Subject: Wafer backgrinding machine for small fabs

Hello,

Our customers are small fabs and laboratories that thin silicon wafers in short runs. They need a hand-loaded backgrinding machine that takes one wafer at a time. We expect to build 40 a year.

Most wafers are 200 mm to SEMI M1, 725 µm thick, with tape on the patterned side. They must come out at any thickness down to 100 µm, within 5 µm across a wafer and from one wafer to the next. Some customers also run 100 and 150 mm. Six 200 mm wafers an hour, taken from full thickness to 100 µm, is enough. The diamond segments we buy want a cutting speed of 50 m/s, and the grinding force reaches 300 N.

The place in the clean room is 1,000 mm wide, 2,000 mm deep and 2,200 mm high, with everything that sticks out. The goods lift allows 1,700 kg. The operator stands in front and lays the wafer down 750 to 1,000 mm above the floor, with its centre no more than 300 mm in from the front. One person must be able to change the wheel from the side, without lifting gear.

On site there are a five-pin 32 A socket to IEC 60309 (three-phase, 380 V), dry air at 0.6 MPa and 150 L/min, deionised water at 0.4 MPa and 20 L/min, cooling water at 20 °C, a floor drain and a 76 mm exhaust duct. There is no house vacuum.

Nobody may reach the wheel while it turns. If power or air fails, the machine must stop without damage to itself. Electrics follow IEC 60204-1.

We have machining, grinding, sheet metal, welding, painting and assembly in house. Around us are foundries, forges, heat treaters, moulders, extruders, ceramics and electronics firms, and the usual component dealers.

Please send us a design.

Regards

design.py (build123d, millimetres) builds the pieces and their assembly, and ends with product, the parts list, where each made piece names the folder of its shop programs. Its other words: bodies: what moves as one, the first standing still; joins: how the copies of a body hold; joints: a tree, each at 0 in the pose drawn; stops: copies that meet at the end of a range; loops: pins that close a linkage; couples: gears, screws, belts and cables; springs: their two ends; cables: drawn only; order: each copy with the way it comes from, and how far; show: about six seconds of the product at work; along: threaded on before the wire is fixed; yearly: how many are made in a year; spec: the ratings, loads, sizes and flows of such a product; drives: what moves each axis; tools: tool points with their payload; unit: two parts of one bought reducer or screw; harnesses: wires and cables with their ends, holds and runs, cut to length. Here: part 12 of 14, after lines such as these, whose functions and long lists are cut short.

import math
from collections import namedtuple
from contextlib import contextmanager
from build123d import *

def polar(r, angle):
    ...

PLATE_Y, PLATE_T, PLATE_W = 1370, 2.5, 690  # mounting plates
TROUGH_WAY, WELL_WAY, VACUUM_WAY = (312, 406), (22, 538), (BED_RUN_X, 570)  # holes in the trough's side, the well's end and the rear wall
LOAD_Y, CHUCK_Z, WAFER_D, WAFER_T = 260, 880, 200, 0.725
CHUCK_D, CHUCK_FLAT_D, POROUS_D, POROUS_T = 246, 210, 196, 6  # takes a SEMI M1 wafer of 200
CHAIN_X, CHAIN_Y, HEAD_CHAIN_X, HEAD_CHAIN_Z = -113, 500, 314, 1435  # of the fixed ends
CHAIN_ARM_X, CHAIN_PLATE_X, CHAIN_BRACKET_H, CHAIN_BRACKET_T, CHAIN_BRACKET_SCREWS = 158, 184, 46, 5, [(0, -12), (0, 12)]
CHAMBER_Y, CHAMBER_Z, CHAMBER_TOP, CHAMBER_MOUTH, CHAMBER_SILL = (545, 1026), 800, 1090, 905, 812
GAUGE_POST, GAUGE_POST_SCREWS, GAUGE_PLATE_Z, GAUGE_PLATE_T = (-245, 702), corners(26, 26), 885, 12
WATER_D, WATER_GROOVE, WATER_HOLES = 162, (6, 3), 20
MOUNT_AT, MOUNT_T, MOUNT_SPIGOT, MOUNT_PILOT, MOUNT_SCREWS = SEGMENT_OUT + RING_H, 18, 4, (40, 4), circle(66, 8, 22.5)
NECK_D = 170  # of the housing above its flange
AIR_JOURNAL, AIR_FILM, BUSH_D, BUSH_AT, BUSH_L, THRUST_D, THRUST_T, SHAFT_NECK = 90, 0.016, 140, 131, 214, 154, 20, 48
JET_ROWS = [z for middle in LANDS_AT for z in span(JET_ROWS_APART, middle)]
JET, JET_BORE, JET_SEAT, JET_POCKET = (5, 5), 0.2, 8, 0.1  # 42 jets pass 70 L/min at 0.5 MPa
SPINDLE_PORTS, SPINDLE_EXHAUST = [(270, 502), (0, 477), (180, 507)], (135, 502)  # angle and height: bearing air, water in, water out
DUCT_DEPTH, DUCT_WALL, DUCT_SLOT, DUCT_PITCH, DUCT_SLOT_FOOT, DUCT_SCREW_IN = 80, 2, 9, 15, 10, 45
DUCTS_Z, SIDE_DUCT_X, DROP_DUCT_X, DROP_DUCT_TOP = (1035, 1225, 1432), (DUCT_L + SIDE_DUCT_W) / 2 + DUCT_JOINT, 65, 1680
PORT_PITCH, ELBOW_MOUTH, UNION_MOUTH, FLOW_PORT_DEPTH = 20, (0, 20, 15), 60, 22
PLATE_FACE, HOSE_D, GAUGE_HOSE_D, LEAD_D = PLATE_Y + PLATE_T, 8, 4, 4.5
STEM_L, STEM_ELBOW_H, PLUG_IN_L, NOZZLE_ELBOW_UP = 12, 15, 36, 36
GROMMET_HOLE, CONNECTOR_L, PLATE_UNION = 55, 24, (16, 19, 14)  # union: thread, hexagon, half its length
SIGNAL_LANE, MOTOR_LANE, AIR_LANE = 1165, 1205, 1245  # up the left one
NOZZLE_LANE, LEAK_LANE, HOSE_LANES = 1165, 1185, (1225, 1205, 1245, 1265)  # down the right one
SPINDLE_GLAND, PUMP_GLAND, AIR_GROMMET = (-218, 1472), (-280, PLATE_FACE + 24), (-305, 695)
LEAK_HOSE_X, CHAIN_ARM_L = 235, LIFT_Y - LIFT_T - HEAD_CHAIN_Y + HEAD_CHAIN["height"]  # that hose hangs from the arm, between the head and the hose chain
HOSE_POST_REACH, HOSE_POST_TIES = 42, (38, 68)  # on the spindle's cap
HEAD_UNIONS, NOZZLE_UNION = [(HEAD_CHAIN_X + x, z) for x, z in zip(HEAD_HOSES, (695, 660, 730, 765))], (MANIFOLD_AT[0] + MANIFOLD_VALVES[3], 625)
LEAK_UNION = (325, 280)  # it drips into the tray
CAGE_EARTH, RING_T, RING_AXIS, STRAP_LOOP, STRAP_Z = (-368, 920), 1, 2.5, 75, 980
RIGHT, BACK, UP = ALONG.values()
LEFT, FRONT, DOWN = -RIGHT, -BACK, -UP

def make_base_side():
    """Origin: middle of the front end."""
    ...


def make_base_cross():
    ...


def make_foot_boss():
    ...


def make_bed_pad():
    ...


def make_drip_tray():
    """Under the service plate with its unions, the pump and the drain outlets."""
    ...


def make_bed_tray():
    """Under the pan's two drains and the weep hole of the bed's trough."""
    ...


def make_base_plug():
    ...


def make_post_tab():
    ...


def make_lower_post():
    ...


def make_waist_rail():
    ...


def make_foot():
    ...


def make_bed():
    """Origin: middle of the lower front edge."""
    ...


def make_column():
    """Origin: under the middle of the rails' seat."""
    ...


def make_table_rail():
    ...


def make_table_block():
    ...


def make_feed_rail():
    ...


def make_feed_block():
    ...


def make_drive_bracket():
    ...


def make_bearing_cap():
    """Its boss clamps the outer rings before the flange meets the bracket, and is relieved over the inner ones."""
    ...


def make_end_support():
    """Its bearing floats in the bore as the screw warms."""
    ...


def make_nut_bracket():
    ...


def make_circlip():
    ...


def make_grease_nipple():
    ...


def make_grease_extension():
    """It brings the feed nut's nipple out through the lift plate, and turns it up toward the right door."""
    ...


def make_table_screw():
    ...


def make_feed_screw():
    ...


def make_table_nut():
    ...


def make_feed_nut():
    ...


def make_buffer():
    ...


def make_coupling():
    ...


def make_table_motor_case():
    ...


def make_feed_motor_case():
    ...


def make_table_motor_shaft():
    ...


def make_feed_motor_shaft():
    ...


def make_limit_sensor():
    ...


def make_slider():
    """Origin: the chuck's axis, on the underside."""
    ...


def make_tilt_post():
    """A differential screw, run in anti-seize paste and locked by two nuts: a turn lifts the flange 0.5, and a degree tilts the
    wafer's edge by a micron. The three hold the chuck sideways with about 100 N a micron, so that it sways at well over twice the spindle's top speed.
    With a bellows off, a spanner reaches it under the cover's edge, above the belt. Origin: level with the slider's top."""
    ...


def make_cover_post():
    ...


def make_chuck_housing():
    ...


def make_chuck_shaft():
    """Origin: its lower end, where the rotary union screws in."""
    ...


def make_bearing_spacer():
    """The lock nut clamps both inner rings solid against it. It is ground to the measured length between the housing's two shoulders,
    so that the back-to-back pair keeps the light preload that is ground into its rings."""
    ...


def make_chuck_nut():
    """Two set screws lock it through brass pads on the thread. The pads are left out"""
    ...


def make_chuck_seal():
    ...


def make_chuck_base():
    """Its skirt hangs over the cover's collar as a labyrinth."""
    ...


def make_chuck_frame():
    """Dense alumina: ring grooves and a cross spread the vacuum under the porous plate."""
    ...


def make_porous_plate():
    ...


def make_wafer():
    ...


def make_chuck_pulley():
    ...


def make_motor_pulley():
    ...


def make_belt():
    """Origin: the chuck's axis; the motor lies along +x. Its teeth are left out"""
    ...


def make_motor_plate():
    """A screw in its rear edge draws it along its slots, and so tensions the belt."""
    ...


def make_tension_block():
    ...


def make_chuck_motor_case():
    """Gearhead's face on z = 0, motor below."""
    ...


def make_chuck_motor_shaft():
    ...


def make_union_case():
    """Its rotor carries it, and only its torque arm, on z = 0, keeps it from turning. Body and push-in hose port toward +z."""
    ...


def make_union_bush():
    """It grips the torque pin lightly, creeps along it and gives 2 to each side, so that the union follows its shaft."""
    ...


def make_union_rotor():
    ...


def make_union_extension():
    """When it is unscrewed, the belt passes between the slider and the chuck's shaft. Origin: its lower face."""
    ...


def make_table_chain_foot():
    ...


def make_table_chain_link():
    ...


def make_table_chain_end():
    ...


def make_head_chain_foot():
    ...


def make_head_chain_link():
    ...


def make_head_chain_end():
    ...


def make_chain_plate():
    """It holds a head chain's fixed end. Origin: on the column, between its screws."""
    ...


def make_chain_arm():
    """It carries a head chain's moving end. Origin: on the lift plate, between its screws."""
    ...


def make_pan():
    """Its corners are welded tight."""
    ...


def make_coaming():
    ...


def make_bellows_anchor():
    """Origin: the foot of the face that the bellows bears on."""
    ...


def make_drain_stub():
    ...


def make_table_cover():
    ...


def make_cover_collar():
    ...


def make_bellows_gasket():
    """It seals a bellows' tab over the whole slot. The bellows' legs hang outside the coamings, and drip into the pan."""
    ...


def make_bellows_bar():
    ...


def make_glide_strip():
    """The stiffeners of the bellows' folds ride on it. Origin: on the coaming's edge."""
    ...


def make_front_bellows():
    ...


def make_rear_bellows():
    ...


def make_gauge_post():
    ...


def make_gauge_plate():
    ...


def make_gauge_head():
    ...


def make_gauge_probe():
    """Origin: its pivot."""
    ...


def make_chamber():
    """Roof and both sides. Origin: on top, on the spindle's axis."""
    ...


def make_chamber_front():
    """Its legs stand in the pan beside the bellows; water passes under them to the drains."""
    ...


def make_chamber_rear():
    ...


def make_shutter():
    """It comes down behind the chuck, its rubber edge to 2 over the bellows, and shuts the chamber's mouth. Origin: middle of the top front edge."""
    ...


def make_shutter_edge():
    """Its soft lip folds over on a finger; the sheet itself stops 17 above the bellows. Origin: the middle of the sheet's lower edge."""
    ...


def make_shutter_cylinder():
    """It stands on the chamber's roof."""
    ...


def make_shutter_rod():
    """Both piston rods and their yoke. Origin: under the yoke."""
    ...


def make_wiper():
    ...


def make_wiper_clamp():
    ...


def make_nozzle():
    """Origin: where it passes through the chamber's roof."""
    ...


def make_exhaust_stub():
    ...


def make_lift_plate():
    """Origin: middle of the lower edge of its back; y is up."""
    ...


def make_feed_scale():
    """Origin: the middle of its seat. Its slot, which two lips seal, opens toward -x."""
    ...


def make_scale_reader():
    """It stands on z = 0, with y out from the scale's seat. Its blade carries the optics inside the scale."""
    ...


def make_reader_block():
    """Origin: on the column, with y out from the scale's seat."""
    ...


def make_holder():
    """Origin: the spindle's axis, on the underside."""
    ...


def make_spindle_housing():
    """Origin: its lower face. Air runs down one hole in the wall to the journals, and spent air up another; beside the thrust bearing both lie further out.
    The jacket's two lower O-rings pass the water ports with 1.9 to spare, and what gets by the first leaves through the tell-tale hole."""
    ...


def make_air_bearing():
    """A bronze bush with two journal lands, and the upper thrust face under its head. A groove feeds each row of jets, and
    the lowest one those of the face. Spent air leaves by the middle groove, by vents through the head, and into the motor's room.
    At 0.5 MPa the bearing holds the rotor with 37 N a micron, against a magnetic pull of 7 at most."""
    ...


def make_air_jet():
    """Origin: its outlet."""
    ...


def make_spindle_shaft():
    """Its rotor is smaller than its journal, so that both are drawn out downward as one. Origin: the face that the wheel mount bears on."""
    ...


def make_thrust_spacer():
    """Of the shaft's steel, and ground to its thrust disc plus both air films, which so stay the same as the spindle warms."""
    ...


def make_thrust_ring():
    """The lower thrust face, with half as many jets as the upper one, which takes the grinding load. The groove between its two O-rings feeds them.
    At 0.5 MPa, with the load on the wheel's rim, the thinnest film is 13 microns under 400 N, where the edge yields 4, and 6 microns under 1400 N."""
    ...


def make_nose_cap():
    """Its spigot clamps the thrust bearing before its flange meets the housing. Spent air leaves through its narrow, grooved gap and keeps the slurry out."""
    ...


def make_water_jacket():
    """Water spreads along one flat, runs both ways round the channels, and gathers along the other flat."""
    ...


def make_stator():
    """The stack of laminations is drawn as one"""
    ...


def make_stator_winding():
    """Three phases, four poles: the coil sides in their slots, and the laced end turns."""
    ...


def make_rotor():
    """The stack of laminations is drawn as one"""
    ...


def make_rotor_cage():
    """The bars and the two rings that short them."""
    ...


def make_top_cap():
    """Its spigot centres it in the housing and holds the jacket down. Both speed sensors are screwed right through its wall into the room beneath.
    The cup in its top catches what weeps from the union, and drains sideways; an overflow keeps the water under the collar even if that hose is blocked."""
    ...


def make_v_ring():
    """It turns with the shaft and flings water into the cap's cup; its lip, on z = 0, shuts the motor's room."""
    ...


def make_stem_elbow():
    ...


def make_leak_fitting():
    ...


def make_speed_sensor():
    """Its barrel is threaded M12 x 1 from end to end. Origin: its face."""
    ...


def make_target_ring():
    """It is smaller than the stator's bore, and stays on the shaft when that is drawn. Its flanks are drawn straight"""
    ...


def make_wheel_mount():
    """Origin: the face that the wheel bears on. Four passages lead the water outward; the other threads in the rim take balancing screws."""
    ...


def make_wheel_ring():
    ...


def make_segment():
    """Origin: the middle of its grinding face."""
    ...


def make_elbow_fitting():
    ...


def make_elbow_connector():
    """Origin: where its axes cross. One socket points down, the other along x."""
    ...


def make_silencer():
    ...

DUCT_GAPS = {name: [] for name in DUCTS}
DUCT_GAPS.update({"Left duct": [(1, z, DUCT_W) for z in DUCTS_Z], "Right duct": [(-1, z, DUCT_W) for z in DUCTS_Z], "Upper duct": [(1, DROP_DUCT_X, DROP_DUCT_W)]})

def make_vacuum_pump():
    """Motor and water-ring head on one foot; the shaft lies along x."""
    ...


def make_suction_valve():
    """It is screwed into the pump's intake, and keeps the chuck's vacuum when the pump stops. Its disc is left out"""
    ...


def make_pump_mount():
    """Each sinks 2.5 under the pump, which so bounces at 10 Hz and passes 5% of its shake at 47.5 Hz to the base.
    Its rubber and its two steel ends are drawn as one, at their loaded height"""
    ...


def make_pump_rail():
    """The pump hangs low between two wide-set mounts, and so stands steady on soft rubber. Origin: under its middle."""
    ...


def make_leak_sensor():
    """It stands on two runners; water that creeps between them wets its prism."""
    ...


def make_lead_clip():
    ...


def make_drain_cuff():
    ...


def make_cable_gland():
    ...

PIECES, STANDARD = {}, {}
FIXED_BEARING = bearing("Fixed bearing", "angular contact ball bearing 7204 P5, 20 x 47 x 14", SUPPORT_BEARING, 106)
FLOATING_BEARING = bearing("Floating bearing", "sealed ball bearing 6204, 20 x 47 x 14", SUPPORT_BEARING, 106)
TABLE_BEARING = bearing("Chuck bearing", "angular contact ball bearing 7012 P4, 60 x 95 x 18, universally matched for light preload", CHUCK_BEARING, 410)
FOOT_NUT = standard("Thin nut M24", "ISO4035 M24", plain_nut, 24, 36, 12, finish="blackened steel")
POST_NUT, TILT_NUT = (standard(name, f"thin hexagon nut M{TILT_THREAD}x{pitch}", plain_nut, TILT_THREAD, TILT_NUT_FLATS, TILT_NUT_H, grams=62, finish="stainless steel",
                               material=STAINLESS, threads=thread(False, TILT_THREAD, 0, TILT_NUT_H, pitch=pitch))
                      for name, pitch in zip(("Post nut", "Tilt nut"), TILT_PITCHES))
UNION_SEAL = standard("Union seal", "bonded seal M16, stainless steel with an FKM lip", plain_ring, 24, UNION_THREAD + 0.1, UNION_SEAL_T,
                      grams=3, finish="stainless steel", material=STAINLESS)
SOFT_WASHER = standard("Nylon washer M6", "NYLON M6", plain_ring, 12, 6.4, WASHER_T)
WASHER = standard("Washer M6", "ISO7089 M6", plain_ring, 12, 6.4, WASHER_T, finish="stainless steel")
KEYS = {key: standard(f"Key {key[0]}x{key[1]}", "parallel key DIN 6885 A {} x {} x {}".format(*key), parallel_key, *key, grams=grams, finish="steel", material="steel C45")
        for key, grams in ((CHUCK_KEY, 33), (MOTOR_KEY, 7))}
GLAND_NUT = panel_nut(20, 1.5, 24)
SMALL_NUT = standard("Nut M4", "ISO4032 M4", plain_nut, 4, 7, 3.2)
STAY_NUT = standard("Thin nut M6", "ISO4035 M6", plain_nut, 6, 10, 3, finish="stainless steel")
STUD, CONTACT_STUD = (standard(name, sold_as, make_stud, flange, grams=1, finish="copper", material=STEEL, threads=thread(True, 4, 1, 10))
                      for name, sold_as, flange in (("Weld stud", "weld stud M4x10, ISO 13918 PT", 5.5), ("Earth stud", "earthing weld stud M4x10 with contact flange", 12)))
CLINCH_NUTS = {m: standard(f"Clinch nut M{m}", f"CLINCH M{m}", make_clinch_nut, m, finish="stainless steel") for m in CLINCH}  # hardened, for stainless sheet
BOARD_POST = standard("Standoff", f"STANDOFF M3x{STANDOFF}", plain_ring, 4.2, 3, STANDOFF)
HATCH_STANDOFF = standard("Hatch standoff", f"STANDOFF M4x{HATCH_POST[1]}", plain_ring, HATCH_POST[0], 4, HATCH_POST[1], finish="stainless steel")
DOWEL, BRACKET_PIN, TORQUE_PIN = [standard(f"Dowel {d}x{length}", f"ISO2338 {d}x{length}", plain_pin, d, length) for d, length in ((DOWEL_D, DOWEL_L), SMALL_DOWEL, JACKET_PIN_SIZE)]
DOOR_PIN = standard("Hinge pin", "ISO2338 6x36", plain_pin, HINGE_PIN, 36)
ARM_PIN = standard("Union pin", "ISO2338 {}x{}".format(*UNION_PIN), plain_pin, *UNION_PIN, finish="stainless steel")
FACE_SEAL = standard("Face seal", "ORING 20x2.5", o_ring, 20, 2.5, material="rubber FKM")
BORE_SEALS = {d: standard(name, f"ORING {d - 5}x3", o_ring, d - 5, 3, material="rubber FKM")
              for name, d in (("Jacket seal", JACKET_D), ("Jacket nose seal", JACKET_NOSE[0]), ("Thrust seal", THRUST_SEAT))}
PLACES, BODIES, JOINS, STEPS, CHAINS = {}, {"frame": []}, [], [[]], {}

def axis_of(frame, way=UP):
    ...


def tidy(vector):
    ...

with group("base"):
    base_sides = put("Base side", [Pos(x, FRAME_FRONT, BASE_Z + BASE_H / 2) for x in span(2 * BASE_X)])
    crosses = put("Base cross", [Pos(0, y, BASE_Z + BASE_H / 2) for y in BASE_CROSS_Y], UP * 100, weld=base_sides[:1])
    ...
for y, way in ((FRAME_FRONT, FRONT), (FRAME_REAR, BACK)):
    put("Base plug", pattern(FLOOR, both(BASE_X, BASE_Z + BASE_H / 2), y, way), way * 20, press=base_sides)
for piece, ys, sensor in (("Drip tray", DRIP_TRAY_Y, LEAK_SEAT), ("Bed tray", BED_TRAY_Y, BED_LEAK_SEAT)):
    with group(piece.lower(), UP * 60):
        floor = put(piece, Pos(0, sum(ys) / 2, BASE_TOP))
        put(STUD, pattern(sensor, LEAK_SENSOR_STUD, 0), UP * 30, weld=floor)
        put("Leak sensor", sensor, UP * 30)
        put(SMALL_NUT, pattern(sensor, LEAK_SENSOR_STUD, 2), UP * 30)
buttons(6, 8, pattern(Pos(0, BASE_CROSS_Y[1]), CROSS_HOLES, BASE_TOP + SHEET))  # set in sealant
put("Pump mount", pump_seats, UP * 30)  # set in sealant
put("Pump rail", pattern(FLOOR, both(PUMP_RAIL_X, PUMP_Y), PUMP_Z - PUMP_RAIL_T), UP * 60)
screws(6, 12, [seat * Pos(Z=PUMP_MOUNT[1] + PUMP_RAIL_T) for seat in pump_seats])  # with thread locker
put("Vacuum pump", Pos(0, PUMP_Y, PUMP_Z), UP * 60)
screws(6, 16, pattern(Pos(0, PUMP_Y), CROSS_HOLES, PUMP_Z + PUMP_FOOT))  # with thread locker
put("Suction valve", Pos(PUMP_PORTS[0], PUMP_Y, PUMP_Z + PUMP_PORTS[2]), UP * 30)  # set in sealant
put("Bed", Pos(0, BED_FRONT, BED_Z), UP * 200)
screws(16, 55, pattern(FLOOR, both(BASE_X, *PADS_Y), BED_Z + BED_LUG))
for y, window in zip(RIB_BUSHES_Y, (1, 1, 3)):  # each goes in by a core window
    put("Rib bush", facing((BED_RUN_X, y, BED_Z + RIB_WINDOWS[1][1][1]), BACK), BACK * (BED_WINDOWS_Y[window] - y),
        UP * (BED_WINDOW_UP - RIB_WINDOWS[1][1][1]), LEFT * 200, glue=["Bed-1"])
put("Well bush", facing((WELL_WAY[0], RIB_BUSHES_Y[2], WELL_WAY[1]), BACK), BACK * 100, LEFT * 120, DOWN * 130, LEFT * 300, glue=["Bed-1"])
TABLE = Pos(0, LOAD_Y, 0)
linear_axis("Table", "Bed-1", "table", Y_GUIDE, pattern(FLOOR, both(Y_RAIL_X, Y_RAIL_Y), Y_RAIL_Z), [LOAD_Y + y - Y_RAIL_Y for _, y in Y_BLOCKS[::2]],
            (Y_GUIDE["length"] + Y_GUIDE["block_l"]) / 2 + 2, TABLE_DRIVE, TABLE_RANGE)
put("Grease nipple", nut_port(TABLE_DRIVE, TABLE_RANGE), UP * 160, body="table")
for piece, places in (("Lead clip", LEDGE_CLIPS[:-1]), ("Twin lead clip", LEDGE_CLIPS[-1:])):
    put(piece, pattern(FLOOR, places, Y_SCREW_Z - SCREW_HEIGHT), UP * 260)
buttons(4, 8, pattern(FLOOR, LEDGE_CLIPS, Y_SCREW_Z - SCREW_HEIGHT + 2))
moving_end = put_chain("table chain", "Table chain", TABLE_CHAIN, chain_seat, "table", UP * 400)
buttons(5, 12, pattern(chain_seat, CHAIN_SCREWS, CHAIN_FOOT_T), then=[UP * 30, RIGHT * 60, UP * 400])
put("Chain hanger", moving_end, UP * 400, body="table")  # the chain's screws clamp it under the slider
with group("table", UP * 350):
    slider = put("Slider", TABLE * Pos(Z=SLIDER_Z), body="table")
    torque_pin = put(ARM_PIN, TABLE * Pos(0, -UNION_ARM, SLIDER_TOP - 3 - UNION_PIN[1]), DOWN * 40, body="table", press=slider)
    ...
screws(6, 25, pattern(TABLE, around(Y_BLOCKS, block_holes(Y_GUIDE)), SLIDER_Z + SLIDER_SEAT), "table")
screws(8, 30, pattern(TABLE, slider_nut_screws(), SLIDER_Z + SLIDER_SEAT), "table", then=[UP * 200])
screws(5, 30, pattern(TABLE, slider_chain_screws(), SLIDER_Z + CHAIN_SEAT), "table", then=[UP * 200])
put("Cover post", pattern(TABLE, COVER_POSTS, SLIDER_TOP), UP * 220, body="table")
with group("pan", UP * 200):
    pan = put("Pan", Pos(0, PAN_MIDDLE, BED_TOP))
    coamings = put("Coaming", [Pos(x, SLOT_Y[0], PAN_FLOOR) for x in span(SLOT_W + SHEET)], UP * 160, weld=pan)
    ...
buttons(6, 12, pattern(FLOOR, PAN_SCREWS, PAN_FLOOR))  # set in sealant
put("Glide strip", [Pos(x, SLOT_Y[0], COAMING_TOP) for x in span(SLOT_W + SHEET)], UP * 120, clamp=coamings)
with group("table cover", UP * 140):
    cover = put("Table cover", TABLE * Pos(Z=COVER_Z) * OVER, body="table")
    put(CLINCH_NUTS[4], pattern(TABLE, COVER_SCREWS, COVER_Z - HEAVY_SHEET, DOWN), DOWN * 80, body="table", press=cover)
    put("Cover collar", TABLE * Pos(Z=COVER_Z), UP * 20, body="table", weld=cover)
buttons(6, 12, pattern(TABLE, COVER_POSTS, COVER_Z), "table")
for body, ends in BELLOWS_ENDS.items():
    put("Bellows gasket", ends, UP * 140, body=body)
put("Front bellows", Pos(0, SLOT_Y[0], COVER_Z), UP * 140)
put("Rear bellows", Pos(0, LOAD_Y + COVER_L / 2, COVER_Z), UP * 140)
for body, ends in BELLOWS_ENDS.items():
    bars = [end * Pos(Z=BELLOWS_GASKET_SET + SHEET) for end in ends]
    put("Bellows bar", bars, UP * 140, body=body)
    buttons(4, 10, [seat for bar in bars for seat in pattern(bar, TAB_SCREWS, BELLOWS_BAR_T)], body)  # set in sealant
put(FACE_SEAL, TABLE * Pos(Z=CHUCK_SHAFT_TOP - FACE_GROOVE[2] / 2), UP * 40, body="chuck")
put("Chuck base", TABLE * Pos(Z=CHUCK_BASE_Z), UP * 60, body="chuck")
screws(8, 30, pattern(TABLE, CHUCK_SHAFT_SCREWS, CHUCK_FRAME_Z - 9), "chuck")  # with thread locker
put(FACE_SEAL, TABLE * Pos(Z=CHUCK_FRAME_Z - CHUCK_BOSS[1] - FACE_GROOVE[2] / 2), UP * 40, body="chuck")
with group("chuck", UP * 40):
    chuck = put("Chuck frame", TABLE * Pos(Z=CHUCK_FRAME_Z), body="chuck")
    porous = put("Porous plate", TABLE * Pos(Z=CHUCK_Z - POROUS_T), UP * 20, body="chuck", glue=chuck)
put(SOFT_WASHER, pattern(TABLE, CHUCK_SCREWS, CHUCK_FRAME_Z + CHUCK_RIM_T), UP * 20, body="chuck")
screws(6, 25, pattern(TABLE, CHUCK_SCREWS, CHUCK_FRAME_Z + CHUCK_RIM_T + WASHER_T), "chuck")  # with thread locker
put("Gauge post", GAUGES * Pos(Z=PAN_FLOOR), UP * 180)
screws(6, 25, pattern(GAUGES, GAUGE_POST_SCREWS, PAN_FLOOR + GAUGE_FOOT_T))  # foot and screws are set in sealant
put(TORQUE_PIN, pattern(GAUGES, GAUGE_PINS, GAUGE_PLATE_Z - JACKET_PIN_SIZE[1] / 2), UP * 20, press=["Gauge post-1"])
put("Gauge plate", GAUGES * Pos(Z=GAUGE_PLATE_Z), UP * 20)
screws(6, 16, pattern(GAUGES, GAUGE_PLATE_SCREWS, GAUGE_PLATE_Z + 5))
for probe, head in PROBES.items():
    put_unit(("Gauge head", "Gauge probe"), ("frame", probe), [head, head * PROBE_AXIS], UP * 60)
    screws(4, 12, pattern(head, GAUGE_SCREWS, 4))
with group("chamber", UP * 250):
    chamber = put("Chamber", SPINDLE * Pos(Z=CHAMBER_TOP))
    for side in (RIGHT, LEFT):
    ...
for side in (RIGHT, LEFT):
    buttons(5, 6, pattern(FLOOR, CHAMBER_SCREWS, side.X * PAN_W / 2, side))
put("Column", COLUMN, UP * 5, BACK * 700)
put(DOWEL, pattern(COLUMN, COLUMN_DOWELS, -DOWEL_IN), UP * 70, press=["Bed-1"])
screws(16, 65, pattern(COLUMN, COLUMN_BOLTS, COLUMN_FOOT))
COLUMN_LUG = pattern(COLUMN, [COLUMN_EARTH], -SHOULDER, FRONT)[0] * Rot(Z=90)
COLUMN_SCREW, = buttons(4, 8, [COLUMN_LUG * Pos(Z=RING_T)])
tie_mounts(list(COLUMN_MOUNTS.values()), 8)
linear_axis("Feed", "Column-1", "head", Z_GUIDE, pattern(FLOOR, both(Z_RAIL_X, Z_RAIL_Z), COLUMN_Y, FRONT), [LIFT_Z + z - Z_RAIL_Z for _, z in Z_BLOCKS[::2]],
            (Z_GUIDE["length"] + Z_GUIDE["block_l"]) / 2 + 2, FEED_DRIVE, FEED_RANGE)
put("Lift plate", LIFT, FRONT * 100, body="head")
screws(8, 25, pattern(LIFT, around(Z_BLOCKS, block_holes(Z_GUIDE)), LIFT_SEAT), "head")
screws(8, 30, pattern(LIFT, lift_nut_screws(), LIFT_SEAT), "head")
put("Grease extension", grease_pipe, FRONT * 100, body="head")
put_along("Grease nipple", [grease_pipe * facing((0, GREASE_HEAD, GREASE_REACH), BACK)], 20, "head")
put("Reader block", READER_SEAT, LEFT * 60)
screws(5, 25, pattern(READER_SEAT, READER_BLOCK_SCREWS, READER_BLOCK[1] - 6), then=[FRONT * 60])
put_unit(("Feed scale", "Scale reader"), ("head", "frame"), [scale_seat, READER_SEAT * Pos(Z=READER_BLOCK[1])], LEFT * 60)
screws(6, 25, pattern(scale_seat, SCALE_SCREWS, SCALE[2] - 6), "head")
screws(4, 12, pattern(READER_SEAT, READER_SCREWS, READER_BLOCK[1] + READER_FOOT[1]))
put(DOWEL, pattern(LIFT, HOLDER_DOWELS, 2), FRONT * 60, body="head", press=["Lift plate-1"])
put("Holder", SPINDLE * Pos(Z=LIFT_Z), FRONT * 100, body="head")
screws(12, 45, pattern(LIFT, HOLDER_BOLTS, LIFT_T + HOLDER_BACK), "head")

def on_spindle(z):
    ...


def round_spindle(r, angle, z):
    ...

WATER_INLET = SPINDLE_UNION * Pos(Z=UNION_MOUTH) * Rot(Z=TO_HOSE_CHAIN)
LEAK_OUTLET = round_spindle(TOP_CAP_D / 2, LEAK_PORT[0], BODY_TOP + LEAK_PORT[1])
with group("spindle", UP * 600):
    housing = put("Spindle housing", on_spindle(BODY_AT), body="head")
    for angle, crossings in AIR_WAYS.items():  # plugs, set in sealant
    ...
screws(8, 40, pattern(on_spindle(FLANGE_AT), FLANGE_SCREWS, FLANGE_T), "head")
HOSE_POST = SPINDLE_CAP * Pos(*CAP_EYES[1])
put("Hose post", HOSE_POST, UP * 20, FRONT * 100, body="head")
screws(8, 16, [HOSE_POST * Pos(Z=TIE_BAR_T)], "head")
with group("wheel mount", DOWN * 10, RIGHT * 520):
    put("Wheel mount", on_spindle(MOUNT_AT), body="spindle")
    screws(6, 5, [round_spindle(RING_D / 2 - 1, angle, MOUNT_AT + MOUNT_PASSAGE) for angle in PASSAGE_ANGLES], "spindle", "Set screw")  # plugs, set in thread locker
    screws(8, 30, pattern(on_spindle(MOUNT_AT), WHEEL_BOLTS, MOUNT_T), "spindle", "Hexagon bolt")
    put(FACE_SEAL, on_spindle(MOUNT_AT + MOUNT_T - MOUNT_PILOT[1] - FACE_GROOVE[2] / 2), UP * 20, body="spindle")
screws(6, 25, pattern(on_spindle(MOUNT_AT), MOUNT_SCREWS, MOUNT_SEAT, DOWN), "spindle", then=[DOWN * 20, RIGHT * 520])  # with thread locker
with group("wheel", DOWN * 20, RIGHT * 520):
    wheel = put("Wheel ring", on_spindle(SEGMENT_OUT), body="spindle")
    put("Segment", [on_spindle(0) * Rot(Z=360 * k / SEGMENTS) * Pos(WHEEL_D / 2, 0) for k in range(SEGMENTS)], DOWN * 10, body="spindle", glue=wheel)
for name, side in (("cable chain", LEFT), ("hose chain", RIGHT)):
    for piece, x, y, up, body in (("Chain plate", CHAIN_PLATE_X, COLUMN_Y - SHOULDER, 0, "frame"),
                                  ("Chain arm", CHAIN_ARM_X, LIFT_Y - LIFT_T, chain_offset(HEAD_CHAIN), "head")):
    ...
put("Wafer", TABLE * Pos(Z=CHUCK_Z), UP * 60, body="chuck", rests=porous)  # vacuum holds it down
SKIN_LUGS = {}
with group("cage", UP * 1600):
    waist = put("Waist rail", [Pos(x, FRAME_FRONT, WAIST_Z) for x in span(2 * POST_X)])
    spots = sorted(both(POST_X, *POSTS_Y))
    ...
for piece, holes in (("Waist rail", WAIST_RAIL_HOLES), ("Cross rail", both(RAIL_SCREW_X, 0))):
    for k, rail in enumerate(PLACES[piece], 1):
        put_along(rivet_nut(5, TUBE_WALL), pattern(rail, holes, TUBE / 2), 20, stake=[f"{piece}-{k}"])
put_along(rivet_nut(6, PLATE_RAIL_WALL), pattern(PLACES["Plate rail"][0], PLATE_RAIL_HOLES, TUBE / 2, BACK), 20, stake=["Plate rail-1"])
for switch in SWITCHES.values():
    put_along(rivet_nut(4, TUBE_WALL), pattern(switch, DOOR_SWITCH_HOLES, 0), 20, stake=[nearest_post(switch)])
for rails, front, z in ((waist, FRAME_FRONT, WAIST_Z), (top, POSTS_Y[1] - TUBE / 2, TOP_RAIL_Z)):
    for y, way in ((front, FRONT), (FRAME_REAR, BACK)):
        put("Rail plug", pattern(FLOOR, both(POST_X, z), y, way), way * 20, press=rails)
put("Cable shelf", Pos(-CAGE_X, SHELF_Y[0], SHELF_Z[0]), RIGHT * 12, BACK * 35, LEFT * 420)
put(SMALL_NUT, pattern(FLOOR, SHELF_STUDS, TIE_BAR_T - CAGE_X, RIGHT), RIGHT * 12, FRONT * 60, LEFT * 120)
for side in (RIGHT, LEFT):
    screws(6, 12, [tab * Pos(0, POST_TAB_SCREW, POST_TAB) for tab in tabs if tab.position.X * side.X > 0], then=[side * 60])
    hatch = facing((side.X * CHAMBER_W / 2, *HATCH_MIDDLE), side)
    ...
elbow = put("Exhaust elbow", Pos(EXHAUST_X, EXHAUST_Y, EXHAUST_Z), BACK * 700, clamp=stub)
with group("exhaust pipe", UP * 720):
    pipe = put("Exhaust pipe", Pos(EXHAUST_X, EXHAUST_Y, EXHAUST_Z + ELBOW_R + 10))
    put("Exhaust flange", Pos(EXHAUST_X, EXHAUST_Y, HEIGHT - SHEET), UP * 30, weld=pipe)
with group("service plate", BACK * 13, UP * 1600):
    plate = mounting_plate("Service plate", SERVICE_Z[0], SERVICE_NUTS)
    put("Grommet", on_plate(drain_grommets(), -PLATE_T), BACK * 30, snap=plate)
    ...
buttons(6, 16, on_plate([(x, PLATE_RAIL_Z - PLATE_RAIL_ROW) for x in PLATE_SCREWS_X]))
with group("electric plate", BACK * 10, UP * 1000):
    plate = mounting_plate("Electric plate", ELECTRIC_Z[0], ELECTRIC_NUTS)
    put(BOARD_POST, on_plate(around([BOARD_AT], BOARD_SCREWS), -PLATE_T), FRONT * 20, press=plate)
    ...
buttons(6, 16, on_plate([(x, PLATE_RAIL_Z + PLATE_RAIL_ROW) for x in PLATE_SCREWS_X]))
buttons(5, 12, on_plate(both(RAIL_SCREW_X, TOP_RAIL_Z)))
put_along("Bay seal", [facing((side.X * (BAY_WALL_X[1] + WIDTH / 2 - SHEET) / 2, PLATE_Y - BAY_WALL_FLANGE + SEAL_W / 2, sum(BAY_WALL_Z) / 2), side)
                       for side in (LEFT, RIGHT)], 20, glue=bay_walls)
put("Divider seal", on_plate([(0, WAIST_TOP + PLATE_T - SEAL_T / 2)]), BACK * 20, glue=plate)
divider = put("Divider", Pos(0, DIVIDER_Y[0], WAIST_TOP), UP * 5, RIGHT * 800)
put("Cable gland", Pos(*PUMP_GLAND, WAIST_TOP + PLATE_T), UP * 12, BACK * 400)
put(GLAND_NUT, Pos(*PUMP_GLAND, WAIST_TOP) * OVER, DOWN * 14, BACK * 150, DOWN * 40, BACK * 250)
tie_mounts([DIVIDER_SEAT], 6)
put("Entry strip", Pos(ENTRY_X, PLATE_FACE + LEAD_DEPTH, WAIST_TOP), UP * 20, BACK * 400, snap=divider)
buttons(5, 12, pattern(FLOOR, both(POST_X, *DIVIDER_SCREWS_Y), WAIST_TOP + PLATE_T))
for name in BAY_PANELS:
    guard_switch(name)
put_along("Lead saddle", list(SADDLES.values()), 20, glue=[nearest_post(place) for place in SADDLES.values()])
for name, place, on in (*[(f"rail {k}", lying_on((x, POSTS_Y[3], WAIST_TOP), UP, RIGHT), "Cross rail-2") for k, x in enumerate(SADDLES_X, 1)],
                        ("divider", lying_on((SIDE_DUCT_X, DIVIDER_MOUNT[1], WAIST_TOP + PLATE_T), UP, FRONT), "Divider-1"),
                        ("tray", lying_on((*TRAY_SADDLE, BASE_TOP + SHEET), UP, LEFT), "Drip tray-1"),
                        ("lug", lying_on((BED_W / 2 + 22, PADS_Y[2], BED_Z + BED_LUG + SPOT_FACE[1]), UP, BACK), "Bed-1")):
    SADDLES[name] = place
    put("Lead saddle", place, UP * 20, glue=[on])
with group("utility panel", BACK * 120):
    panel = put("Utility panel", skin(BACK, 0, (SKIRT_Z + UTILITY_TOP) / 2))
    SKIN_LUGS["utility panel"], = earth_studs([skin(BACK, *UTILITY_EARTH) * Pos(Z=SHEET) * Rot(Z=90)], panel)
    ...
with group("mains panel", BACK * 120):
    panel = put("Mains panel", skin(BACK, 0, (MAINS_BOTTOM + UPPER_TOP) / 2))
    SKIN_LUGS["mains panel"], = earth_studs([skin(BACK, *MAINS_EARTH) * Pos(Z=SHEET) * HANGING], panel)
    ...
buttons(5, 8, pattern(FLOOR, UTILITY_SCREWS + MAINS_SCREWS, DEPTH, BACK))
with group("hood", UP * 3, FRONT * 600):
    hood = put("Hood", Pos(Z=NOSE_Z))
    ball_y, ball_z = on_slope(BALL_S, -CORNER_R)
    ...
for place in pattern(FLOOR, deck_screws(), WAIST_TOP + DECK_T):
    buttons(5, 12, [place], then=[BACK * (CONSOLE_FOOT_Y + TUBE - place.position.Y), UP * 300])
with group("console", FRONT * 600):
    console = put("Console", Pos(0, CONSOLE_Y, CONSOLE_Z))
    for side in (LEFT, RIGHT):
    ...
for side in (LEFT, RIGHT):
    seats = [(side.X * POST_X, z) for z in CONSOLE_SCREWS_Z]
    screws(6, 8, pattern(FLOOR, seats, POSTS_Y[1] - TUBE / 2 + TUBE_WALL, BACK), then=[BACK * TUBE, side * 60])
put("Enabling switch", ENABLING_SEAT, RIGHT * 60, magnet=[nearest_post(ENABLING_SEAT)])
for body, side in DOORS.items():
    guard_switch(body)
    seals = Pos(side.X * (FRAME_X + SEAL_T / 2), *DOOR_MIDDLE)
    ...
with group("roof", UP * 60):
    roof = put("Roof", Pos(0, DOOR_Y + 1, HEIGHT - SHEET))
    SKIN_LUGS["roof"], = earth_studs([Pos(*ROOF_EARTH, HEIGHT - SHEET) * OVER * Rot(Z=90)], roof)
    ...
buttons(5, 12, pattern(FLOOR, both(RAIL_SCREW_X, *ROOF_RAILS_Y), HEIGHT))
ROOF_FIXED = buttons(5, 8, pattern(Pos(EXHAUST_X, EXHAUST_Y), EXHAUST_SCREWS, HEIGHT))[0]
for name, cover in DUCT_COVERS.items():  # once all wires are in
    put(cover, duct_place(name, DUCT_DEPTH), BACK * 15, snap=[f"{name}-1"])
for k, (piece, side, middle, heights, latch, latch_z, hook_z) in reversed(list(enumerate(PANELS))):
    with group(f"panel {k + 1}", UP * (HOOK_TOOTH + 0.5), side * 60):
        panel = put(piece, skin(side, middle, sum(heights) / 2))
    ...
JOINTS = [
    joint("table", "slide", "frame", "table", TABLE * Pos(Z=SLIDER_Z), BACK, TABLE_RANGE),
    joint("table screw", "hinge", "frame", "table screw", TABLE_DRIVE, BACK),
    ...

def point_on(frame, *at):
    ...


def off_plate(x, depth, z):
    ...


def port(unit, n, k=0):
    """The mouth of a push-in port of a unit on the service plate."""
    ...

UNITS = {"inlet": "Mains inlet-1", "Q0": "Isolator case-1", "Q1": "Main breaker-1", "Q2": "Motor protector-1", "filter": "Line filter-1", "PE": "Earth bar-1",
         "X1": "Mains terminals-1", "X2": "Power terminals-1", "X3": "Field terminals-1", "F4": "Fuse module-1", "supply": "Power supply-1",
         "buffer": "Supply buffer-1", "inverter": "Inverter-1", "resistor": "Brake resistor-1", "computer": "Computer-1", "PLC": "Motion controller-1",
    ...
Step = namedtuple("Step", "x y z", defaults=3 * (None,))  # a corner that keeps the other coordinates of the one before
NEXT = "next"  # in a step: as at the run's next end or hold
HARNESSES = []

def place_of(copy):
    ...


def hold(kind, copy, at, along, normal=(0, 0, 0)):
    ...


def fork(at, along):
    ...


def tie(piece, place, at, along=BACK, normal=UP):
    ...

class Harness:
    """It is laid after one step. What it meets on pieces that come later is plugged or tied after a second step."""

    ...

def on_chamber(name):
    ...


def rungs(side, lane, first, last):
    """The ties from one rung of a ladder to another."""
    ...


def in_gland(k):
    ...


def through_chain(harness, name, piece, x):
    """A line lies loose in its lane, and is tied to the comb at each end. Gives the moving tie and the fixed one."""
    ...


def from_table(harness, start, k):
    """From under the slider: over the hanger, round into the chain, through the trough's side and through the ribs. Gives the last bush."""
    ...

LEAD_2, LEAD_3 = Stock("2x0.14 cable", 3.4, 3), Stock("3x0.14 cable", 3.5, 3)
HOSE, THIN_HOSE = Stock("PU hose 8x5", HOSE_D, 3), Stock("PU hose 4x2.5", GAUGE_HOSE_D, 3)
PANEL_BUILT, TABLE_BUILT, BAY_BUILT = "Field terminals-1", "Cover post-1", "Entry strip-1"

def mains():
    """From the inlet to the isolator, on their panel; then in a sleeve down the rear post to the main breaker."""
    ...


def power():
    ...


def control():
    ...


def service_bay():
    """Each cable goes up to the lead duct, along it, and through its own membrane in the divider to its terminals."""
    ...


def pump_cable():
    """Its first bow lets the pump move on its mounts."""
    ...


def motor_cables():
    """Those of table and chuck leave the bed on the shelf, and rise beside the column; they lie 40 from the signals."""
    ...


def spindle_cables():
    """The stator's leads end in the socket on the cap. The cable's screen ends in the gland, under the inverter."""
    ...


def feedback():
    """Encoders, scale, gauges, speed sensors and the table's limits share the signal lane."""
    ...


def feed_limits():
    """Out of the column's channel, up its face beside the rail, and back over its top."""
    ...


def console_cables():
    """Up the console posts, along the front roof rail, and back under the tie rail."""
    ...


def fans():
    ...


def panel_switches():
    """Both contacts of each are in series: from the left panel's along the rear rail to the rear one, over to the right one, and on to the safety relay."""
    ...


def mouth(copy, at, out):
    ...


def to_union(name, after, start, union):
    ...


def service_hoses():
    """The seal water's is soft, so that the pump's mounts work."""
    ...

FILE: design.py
def hoses():
    starts = [mouth(f"Elbow fitting-{k}", ELBOW_MOUTH, BACK) for k in (2, 1, 3)] + [mouth("Stem elbow-1", (CONNECTOR_L, 0, STEM_ELBOW_H), RIGHT)]
    post = [tie("Hose post", HOSE_POST, (0, -HOSE_POST_REACH, z), RIGHT, FRONT) for z in HOSE_POST_TIES]
    ways = ([Step(z=1610)], [Step(z=1550), Step(x=-25, z=NEXT), post[0], Step(x=150)], [Step(z=NEXT), Step(x=-50, y=NEXT), post[1], Step(x=150)], [])
    for k, name in enumerate(("Cooling water in", "Bearing air", "Cooling water out", "Wheel water")):
        harness = to_union(name, BAY_BUILT, starts[k], HEAD_UNIONS[k])
        moving, fixed = through_chain(harness, "hose chain", "Head chain", HEAD_UNIONS[k][0])
        harness.run("start", *ways[k], Step(x=NEXT, y=NEXT), moving)
        harness.run(fixed, Step(z=HEAD_CHAIN_Z + HOSE_LANES[k] - 1115), Step(x=NEXT, y=NEXT), *rungs(RIGHT, HOSE_LANES[k], 6, 2), Step(z=NEXT), Step(x=NEXT, y=1315), "end")
    to_union("Nozzle water", BAY_BUILT, mouth("Elbow connector-1", (CONNECTOR_L, 0, 0), RIGHT), NOZZLE_UNION).run(
        "start", on_chamber("nozzle"), Step(x=NEXT), on_chamber("nozzle 1"), on_chamber("nozzle 2"), Step(y=1060), Step(x=NEXT, y=NEXT),
        *rungs(RIGHT, NOZZLE_LANE, 3, 2), Step(z=730), Step(x=NEXT, z=NEXT), "end")
    # The union's leak hose hangs in a bow from the chain's arm to the chamber's roof, and so falls all the way even with the head right down.
    harness = to_union("Union leak", BAY_BUILT, mouth("Leak fitting-1", UP * CONNECTOR_L, UP), LEAK_UNION)
    arm = tie("Chain arm", PLACES["Chain arm"][1], (LEAK_HOSE_X - CHAIN_ARM_X, 0, CHAIN_ARM_L + CHAIN_BRACKET_T))
    harness.run("start", point_on(LEAK_OUTLET, 0, 0, CONNECTOR_L + 60), Step(x=NEXT, y=NEXT, z=1560), arm)
    harness.run(arm, Step(z=1300), Step(y=890, z=NEXT), on_chamber("leak"), radius=130)
    harness.run(on_chamber("leak"), Step(y=1040), Step(x=NEXT, y=NEXT), *rungs(RIGHT, LEAK_LANE, 3, 0),
                Step(z=315), Step(y=1290, z=305), Step(x=NEXT, y=1325, z=NEXT), "end")
    harness = to_union("Chuck vacuum", TABLE_BUILT, mouth("Union case-1", UP * UNION_MOUTH, UP), VACUUM_WAY)
    # Its end is drawn out through the service plate, and is pushed into its union before that is seated.
    harness.run(from_table(harness, "start", 2), Step(y=1110), Step(x=-170, y=1170, z=590), Step(x=NEXT, y=1260, z=NEXT), "end")
    # Gauges and shutter: over the chamber's roof, down the air lane, and through the service plate to the valve terminal
    harness, through = Harness("Gauge and shutter air", BAY_BUILT), hold("by", "Air grommet-1", off_plate(AIR_GROMMET[0], -PLATE_T / 2, AIR_GROMMET[1]), BACK)
    breakout = fork(off_plate(AIR_GROMMET[0], 60, AIR_GROMMET[1]), BACK)
    for k, start in enumerate(("gauge 1/air", "gauge 2/air", "cylinder/lift", "cylinder/close")):
        end = harness.end(f"port {k + 1}", UNITS["valves"], "fitting", port("Valve terminal", k), BACK)
        harness.cable(THIN_HOSE, start, end)
        harness.run(start, in_gland(1) if k < 2 else on_chamber("shutter"))
        harness.run(breakout, Step(y=PLATE_FACE + 95 + 10 * k, z=AIR_GROMMET[1] - 5 * k), Step(x=NEXT, z=NEXT), end, radius=21 + 10 * k)
    harness.cable(LEAD_3, "cylinder/reeds:1 2 4", "valves/reeds:1 2 4", "+24V_SENSORS SHUTTER_UP SHUTTER_DOWN", 0.01)
    harness.run("cylinder/reeds", on_chamber("shutter"), Step(x=-295), Step(y=GAUGE_POST[1] + 40), Step(x=NEXT, y=GAUGE_POST[1] + 95), on_chamber("air 1"))
    harness.run(in_gland(1), Step(z=CHAMBER_TOP + 50), Step(y=GAUGE_POST[1] + 50), Step(y=GAUGE_POST[1] + 90, z=NEXT), on_chamber("air 1"), on_chamber("air 2"),
                Step(y=1130), Step(x=-300, y=NEXT), Step(x=NEXT, z=1030), *rungs(LEFT, AIR_LANE, 3, 2), Step(z=NEXT), Step(x=NEXT, y=1320), through, breakout, cover="ties")
    harness.run(breakout, Step(y=PLATE_FACE + 125, z=AIR_GROMMET[1] + 10), Step(x=NEXT, z=NEXT), "valves/reeds")


def ring_end(harness, name, lug, pieces=(CONTACT_STUD,)):
    copy = min((f"{piece}-{k + 1}" for piece in pieces for k in range(len(PLACES[piece]))), key=lambda copy: (place_of(copy).position - lug.position).length)
    harness.end(name, copy, "ring M4", lug.position, axis_of(lug, BACK), row=tidy(axis_of(lug)))
    harness.ends[name] = harness.ends[name]._replace(at=(lug * Pos(Z=RING_AXIS)).position)


def earth_straps():
    """From the cage to all that is screwed, hinged or hung on it. Each loop lets a door open, or a panel be lifted off and set aside."""
    harness = Harness("Cage earth", BAY_BUILT)
    ring_end(harness, "cage", CAGE_BOND)
    harness.wire("PE", "PE:1", "cage:1", 6, 0)
    harness.run("PE:1", Step(z=DUCTS_Z[0]), Step(x=-280, y=PLATE_FACE + 36), Step(x=-SIDE_DUCT_X), Step(z=DUCTS_Z[0] - 35),
                Step(x=NEXT, y=NEXT, z=CAGE_EARTH[1] + 45), "cage", ducted=True)
    DUCT_GAPS["Lower duct"].append((1, harness.tip("PE 1").X, DUCT_SLOT))
    for name, lug in {"column": COLUMN_LUG, **SKIN_LUGS}.items():
        harness = Harness(f"{name.capitalize()} earth", f"@{name}" if name in SKIN_LUGS else BAY_BUILT)
        ring_end(harness, "cage", CAGE_LUGS[name])
        ring_end(harness, "far", lug, [CONTACT_STUD] if name in SKIN_LUGS else [COLUMN_SCREW.rsplit("-", 1)[0]])
        harness.wire("PE", "far:1", "cage:1", 4, 0, kind="flex")
        start, end = point_on(lug, 0, 45, RING_AXIS), point_on(CAGE_LUGS[name], 0, STRAP_LOOP if name in SKIN_LUGS else 40, RING_AXIS)
        harness.run("far", start, *[Step(z=end.z)] * (abs(start.z - end.z) > 20), end, "cage")


for lay in (mains, power, control, service_bay, pump_cable, motor_cables, spindle_cables, feedback, feed_limits, console_cables, fans,
            panel_switches, hoses, service_hoses, earth_straps):
    lay()
HARNESS_LIST = [harness.words() for harness in HARNESSES]


def flow(of, bar, bore, inlet, outlet):
    return {"of": of, "bar": bar, "bore": bore, "in": tidy(inlet[:3]), "out": tidy(outlet[:3])}


def in_elbow(k):
    return point_on(round_spindle(NECK_D / 2, *SPINDLE_PORTS[k]) * Pos(0, -3), *ELBOW_MOUTH)


FLOWS = [flow("water", 4, 3, point_on(WATER_INLET, CONNECTOR_L - 3, 0, STEM_ELBOW_H), point_on(on_spindle(MOUNT_AT), *polar(WATER_D / 2, 9), -10)),
         flow("water", 3, 4, in_elbow(1), in_elbow(2)),
         flow("air", 6, 3, in_elbow(0), point_on(on_spindle(BUSH_AT + JET_ROWS[0]), AIR_JOURNAL / 2 + JET_SEAT + 2, 0, 0)),
         flow("vacuum", -0.8, 3, point_on(TABLE, 0, 0, CHUCK_Z - POROUS_T - 5), point_on(chuck_union, 0, 0, UNION_MOUTH - 3))]


def placed(name, piece=None):
    """All copies of a piece; a standard part is built from its sizes."""
    if piece is None:
        maker, sizes = STANDARD[name]
        piece = maker(*sizes)
    return [place * piece for place in PLACES[name]]


if __name__ == "__main__":
    assembly = Compound(children=[
        *placed("Base side", make_base_side()),  # Base side
        *placed("Base cross", make_base_cross()),  # Base cross
        *placed("Foot boss", make_foot_boss()),  # Foot boss
        *placed("Bed pad", make_bed_pad()),  # Bed pad
        *placed("Foot", make_foot()),  # Foot
        *placed("Thin nut M24"),  # Thin nut M24
        *placed("Base plug", make_base_plug()),  # Base plug
        *placed("Drip tray", make_drip_tray()),  # Drip tray
        *placed("Weld stud"),  # Weld stud
        *placed("Leak sensor", make_leak_sensor()),  # Leak sensor
        *placed("Nut M4"),  # Nut M4
        *placed("Bed tray", make_bed_tray()),  # Bed tray
        *placed("Button screw M6x8"),  # Button screw M6x8
        *placed("Pump mount", make_pump_mount()),  # Pump mount
        *placed("Pump rail", make_pump_rail()),  # Pump rail
        *placed("Cap screw M6x12"),  # Cap screw M6x12
        *placed("Vacuum pump", make_vacuum_pump()),  # Vacuum pump
        *placed("Cap screw M6x16"),  # Cap screw M6x16
        *placed("Suction valve", make_suction_valve()),  # Suction valve
        *placed("Bed", make_bed()),  # Bed
        *placed("Cap screw M16x55"),  # Cap screw M16x55
        *placed("Table rail", make_table_rail()),  # Table rail
        *placed("Cap screw M6x25"),  # Cap screw M6x25
        *placed("Table block", make_table_block()),  # Table block
        *placed("Grease nipple", make_grease_nipple()),  # Grease nipple
        *placed("Dowel 8x24"),  # Dowel 8x24
        *placed("Limit sensor", make_limit_sensor()),  # Limit sensor
        *placed("Cap screw M4x12"),  # Cap screw M4x12
        *placed("Drive bracket", make_drive_bracket()),  # Drive bracket
        *placed("Fixed bearing outer ring"),  # Fixed bearing outer ring
        *placed("Fixed bearing inner ring"),  # Fixed bearing inner ring
        *placed("Bearing cap", make_bearing_cap()),  # Bearing cap

        *placed("Cap screw M5x16"),  # Cap screw M5x16
        *placed("Buffer", make_buffer()),  # Buffer
        *placed("Table screw", make_table_screw()),  # Table screw
        *placed("Table nut", make_table_nut()),  # Table nut
        *placed("Nut bracket", make_nut_bracket()),  # Nut bracket
        *placed("Cap screw M6x20"),  # Cap screw M6x20
        *placed("Lock nut M20"),  # Lock nut M20
        *placed("Coupling", make_coupling()),  # Coupling
        *placed("Table motor case", make_table_motor_case()),  # Table motor case
        *placed("Table motor shaft", make_table_motor_shaft()),  # Table motor shaft
        *placed("End support", make_end_support()),  # End support
        *placed("Floating bearing outer ring"),  # Floating bearing outer ring
        *placed("Floating bearing inner ring"),  # Floating bearing inner ring
        *placed("Circlip", make_circlip()),  # Circlip
        *placed("Cap screw M8x40"),  # Cap screw M8x40
        *placed("Lead clip", make_lead_clip()),  # Lead clip
        *placed("Button screw M4x8"),  # Button screw M4x8
        *placed("Table chain foot", make_table_chain_foot()),  # Table chain foot
        *placed("Table chain link", make_table_chain_link()),  # Table chain link
        *placed("Table chain end", make_table_chain_end()),  # Table chain end
        *placed("Button screw M5x12"),  # Button screw M5x12
        *placed("Slider", make_slider()),  # Slider
        *placed("Union pin"),  # Union pin
        *placed("Tension block", make_tension_block()),  # Tension block
        *placed("Cap screw M5x25"),  # Cap screw M5x25
        *placed("Motor plate", make_motor_plate()),  # Motor plate
        *placed("Chuck motor case", make_chuck_motor_case()),  # Chuck motor case
        *placed("Chuck motor shaft", make_chuck_motor_shaft()),  # Chuck motor shaft
        *placed("Key 5x5"),  # Key 5x5
        *placed("Motor pulley", make_motor_pulley()),  # Motor pulley
        *placed("Set screw M6x8"),  # Set screw M6x8
        *placed("Chuck housing", make_chuck_housing()),  # Chuck housing
        *placed("Chuck bearing outer ring"),  # Chuck bearing outer ring
        *placed("Chuck bearing inner ring"),  # Chuck bearing inner ring
        *placed("Chuck seal", make_chuck_seal()),  # Chuck seal
        *placed("Chuck shaft", make_chuck_shaft()),  # Chuck shaft
        *placed("Bearing spacer", make_bearing_spacer()),  # Bearing spacer
        *placed("Lock nut M60", make_chuck_nut()),  # Lock nut M60
        *placed("Key 14x9"),  # Key 14x9
        *placed("Chuck pulley", make_chuck_pulley()),  # Chuck pulley
        *placed("Tilt post", make_tilt_post()),  # Tilt post
        *placed("Post nut"),  # Post nut
        *placed("Tilt nut"),  # Tilt nut
        *placed("Belt", make_belt()),  # Belt
        *placed("Cap screw M5x35"),  # Cap screw M5x35
        *placed("Washer M6"),  # Washer M6
        *placed("Union extension", make_union_extension()),  # Union extension
        *placed("Union case", make_union_case()),  # Union case
        *placed("Union rotor", make_union_rotor()),  # Union rotor
        *placed("Union bush", make_union_bush()),  # Union bush
        *placed("Cap screw M8x30"),  # Cap screw M8x30
        *placed("Cap screw M5x30"),  # Cap screw M5x30
        *placed("Cover post", make_cover_post()),  # Cover post
        *placed("Pan", make_pan()),  # Pan
        *placed("Coaming", make_coaming()),  # Coaming
        *placed("Bellows anchor", make_bellows_anchor()),  # Bellows anchor
        *placed("Clinch nut M4"),  # Clinch nut M4
        *placed("Drain stub", make_drain_stub()),  # Drain stub
        *placed("Drain cuff", make_drain_cuff()),  # Drain cuff
        *placed("Button screw M6x12"),  # Button screw M6x12
        *placed("Glide strip", make_glide_strip()),  # Glide strip
        *placed("Table cover", make_table_cover()),  # Table cover
        *placed("Cover collar", make_cover_collar()),  # Cover collar
        *placed("Bellows gasket", make_bellows_gasket()),  # Bellows gasket
        *placed("Front bellows", make_front_bellows()),  # Front bellows
        *placed("Rear bellows", make_rear_bellows()),  # Rear bellows
        *placed("Bellows bar", make_bellows_bar()),  # Bellows bar
        *placed("Button screw M4x10"),  # Button screw M4x10
        *placed("Face seal"),  # Face seal
        *placed("Chuck base", make_chuck_base()),  # Chuck base
        *placed("Chuck frame", make_chuck_frame()),  # Chuck frame
        *placed("Porous plate", make_porous_plate()),  # Porous plate
        *placed("Nylon washer M6"),  # Nylon washer M6
        *placed("Gauge post", make_gauge_post()),  # Gauge post
        *placed("Dowel 4x16"),  # Dowel 4x16
        *placed("Gauge plate", make_gauge_plate()),  # Gauge plate
        *placed("Gauge head", make_gauge_head()),  # Gauge head
        *placed("Gauge probe", make_gauge_probe()),  # Gauge probe
        *placed("Chamber", make_chamber()),  # Chamber
        *placed("Clinch nut M5"),  # Clinch nut M5
        *placed("Hatch standoff"),  # Hatch standoff
        *placed("Chamber front", make_chamber_front()),  # Chamber front
        *placed("Chamber rear", make_chamber_rear()),  # Chamber rear
        *placed("Exhaust stub", make_exhaust_stub()),  # Exhaust stub
        *placed("Nozzle", make_nozzle()),  # Nozzle
        *placed("Elbow connector", make_elbow_connector()),  # Elbow connector
        *placed("Shutter cylinder", make_shutter_cylinder()),  # Shutter cylinder
        *placed("Shutter rod", make_shutter_rod()),  # Shutter rod
        *placed("Shutter", make_shutter()),  # Shutter
        *placed("Shutter edge", make_shutter_edge()),  # Shutter edge
        *placed("Button screw M5x10"),  # Button screw M5x10
        *placed("Wiper", make_wiper()),  # Wiper
        *placed("Wiper clamp", make_wiper_clamp()),  # Wiper clamp
        *placed("Cable gland", make_cable_gland()),  # Cable gland
        *placed("Panel nut M20"),  # Panel nut M20
        *placed("Button screw M5x6"),  # Button screw M5x6
        *placed("Column", make_column()),  # Column
        *placed("Dowel 10x50"),  # Dowel 10x50
        *placed("Cap screw M16x65"),  # Cap screw M16x65
        *placed("Feed rail", make_feed_rail()),  # Feed rail
        *placed("Feed block", make_feed_block()),  # Feed block
        *placed("Feed screw", make_feed_screw()),  # Feed screw
        *placed("Feed nut", make_feed_nut()),  # Feed nut
        *placed("Feed motor case", make_feed_motor_case()),  # Feed motor case
        *placed("Feed motor shaft", make_feed_motor_shaft()),  # Feed motor shaft
        *placed("Lift plate", make_lift_plate()),  # Lift plate
        *placed("Cap screw M8x25"),  # Cap screw M8x25
        *placed("Grease extension", make_grease_extension()),  # Grease extension
        *placed("Reader block", make_reader_block()),  # Reader block
        *placed("Feed scale", make_feed_scale()),  # Feed scale
        *placed("Scale reader", make_scale_reader()),  # Scale reader
        *placed("Holder", make_holder()),  # Holder
        *placed("Cap screw M12x45"),  # Cap screw M12x45
        *placed("Spindle housing", make_spindle_housing()),  # Spindle housing
        *placed("Set screw M6x5"),  # Set screw M6x5
        *placed("Air bearing", make_air_bearing()),  # Air bearing
        *placed("Air jet", make_air_jet()),  # Air jet
        *placed("Water jacket", make_water_jacket()),  # Water jacket
        *placed("Stator", make_stator()),  # Stator
        *placed("Stator winding", make_stator_winding()),  # Stator winding
        *placed("Jacket nose seal"),  # Jacket nose seal
        *placed("Jacket seal"),  # Jacket seal
        *placed("Spindle shaft", make_spindle_shaft()),  # Spindle shaft
        *placed("Rotor", make_rotor()),  # Rotor
        *placed("Rotor cage", make_rotor_cage()),  # Rotor cage
        *placed("Target ring", make_target_ring()),  # Target ring
        *placed("Thrust spacer", make_thrust_spacer()),  # Thrust spacer
        *placed("Thrust ring", make_thrust_ring()),  # Thrust ring
        *placed("Thrust seal"),  # Thrust seal
        *placed("Nose cap", make_nose_cap()),  # Nose cap
        *placed("Cap screw M5x20"),  # Cap screw M5x20
        *placed("Top cap", make_top_cap()),  # Top cap
        *placed("V ring", make_v_ring()),  # V ring
        *placed("Union seal"),  # Union seal
        *placed("Silencer", make_silencer()),  # Silencer
        *placed("Speed sensor", make_speed_sensor()),  # Speed sensor
        *placed("Panel nut M12"),  # Panel nut M12
        *placed("Elbow fitting", make_elbow_fitting()),  # Elbow fitting
        *placed("Leak fitting", make_leak_fitting()),  # Leak fitting
        *placed("Stem elbow", make_stem_elbow()),  # Stem elbow
        *placed("Wheel mount", make_wheel_mount()),  # Wheel mount
        *placed("Hexagon bolt M8x30"),  # Hexagon bolt M8x30
        *placed("Wheel ring", make_wheel_ring()),  # Wheel ring
        *placed("Segment", make_segment()),  # Segment
        *placed("Chain plate", make_chain_plate()),  # Chain plate
        *placed("Chain arm", make_chain_arm()),  # Chain arm
        *placed("Head chain foot", make_head_chain_foot()),  # Head chain foot
        *placed("Head chain link", make_head_chain_link()),  # Head chain link
        *placed("Head chain end", make_head_chain_end()),  # Head chain end
        *placed("Button screw M5x8"),  # Button screw M5x8
        *placed("Button screw M5x16"),  # Button screw M5x16
        *placed("Wafer", make_wafer()),  # Wafer
        *placed("Waist rail", make_waist_rail()),  # Waist rail
        *placed("Lower post", make_lower_post()),  # Lower post
        *placed("Post tab", make_post_tab()),  # Post tab
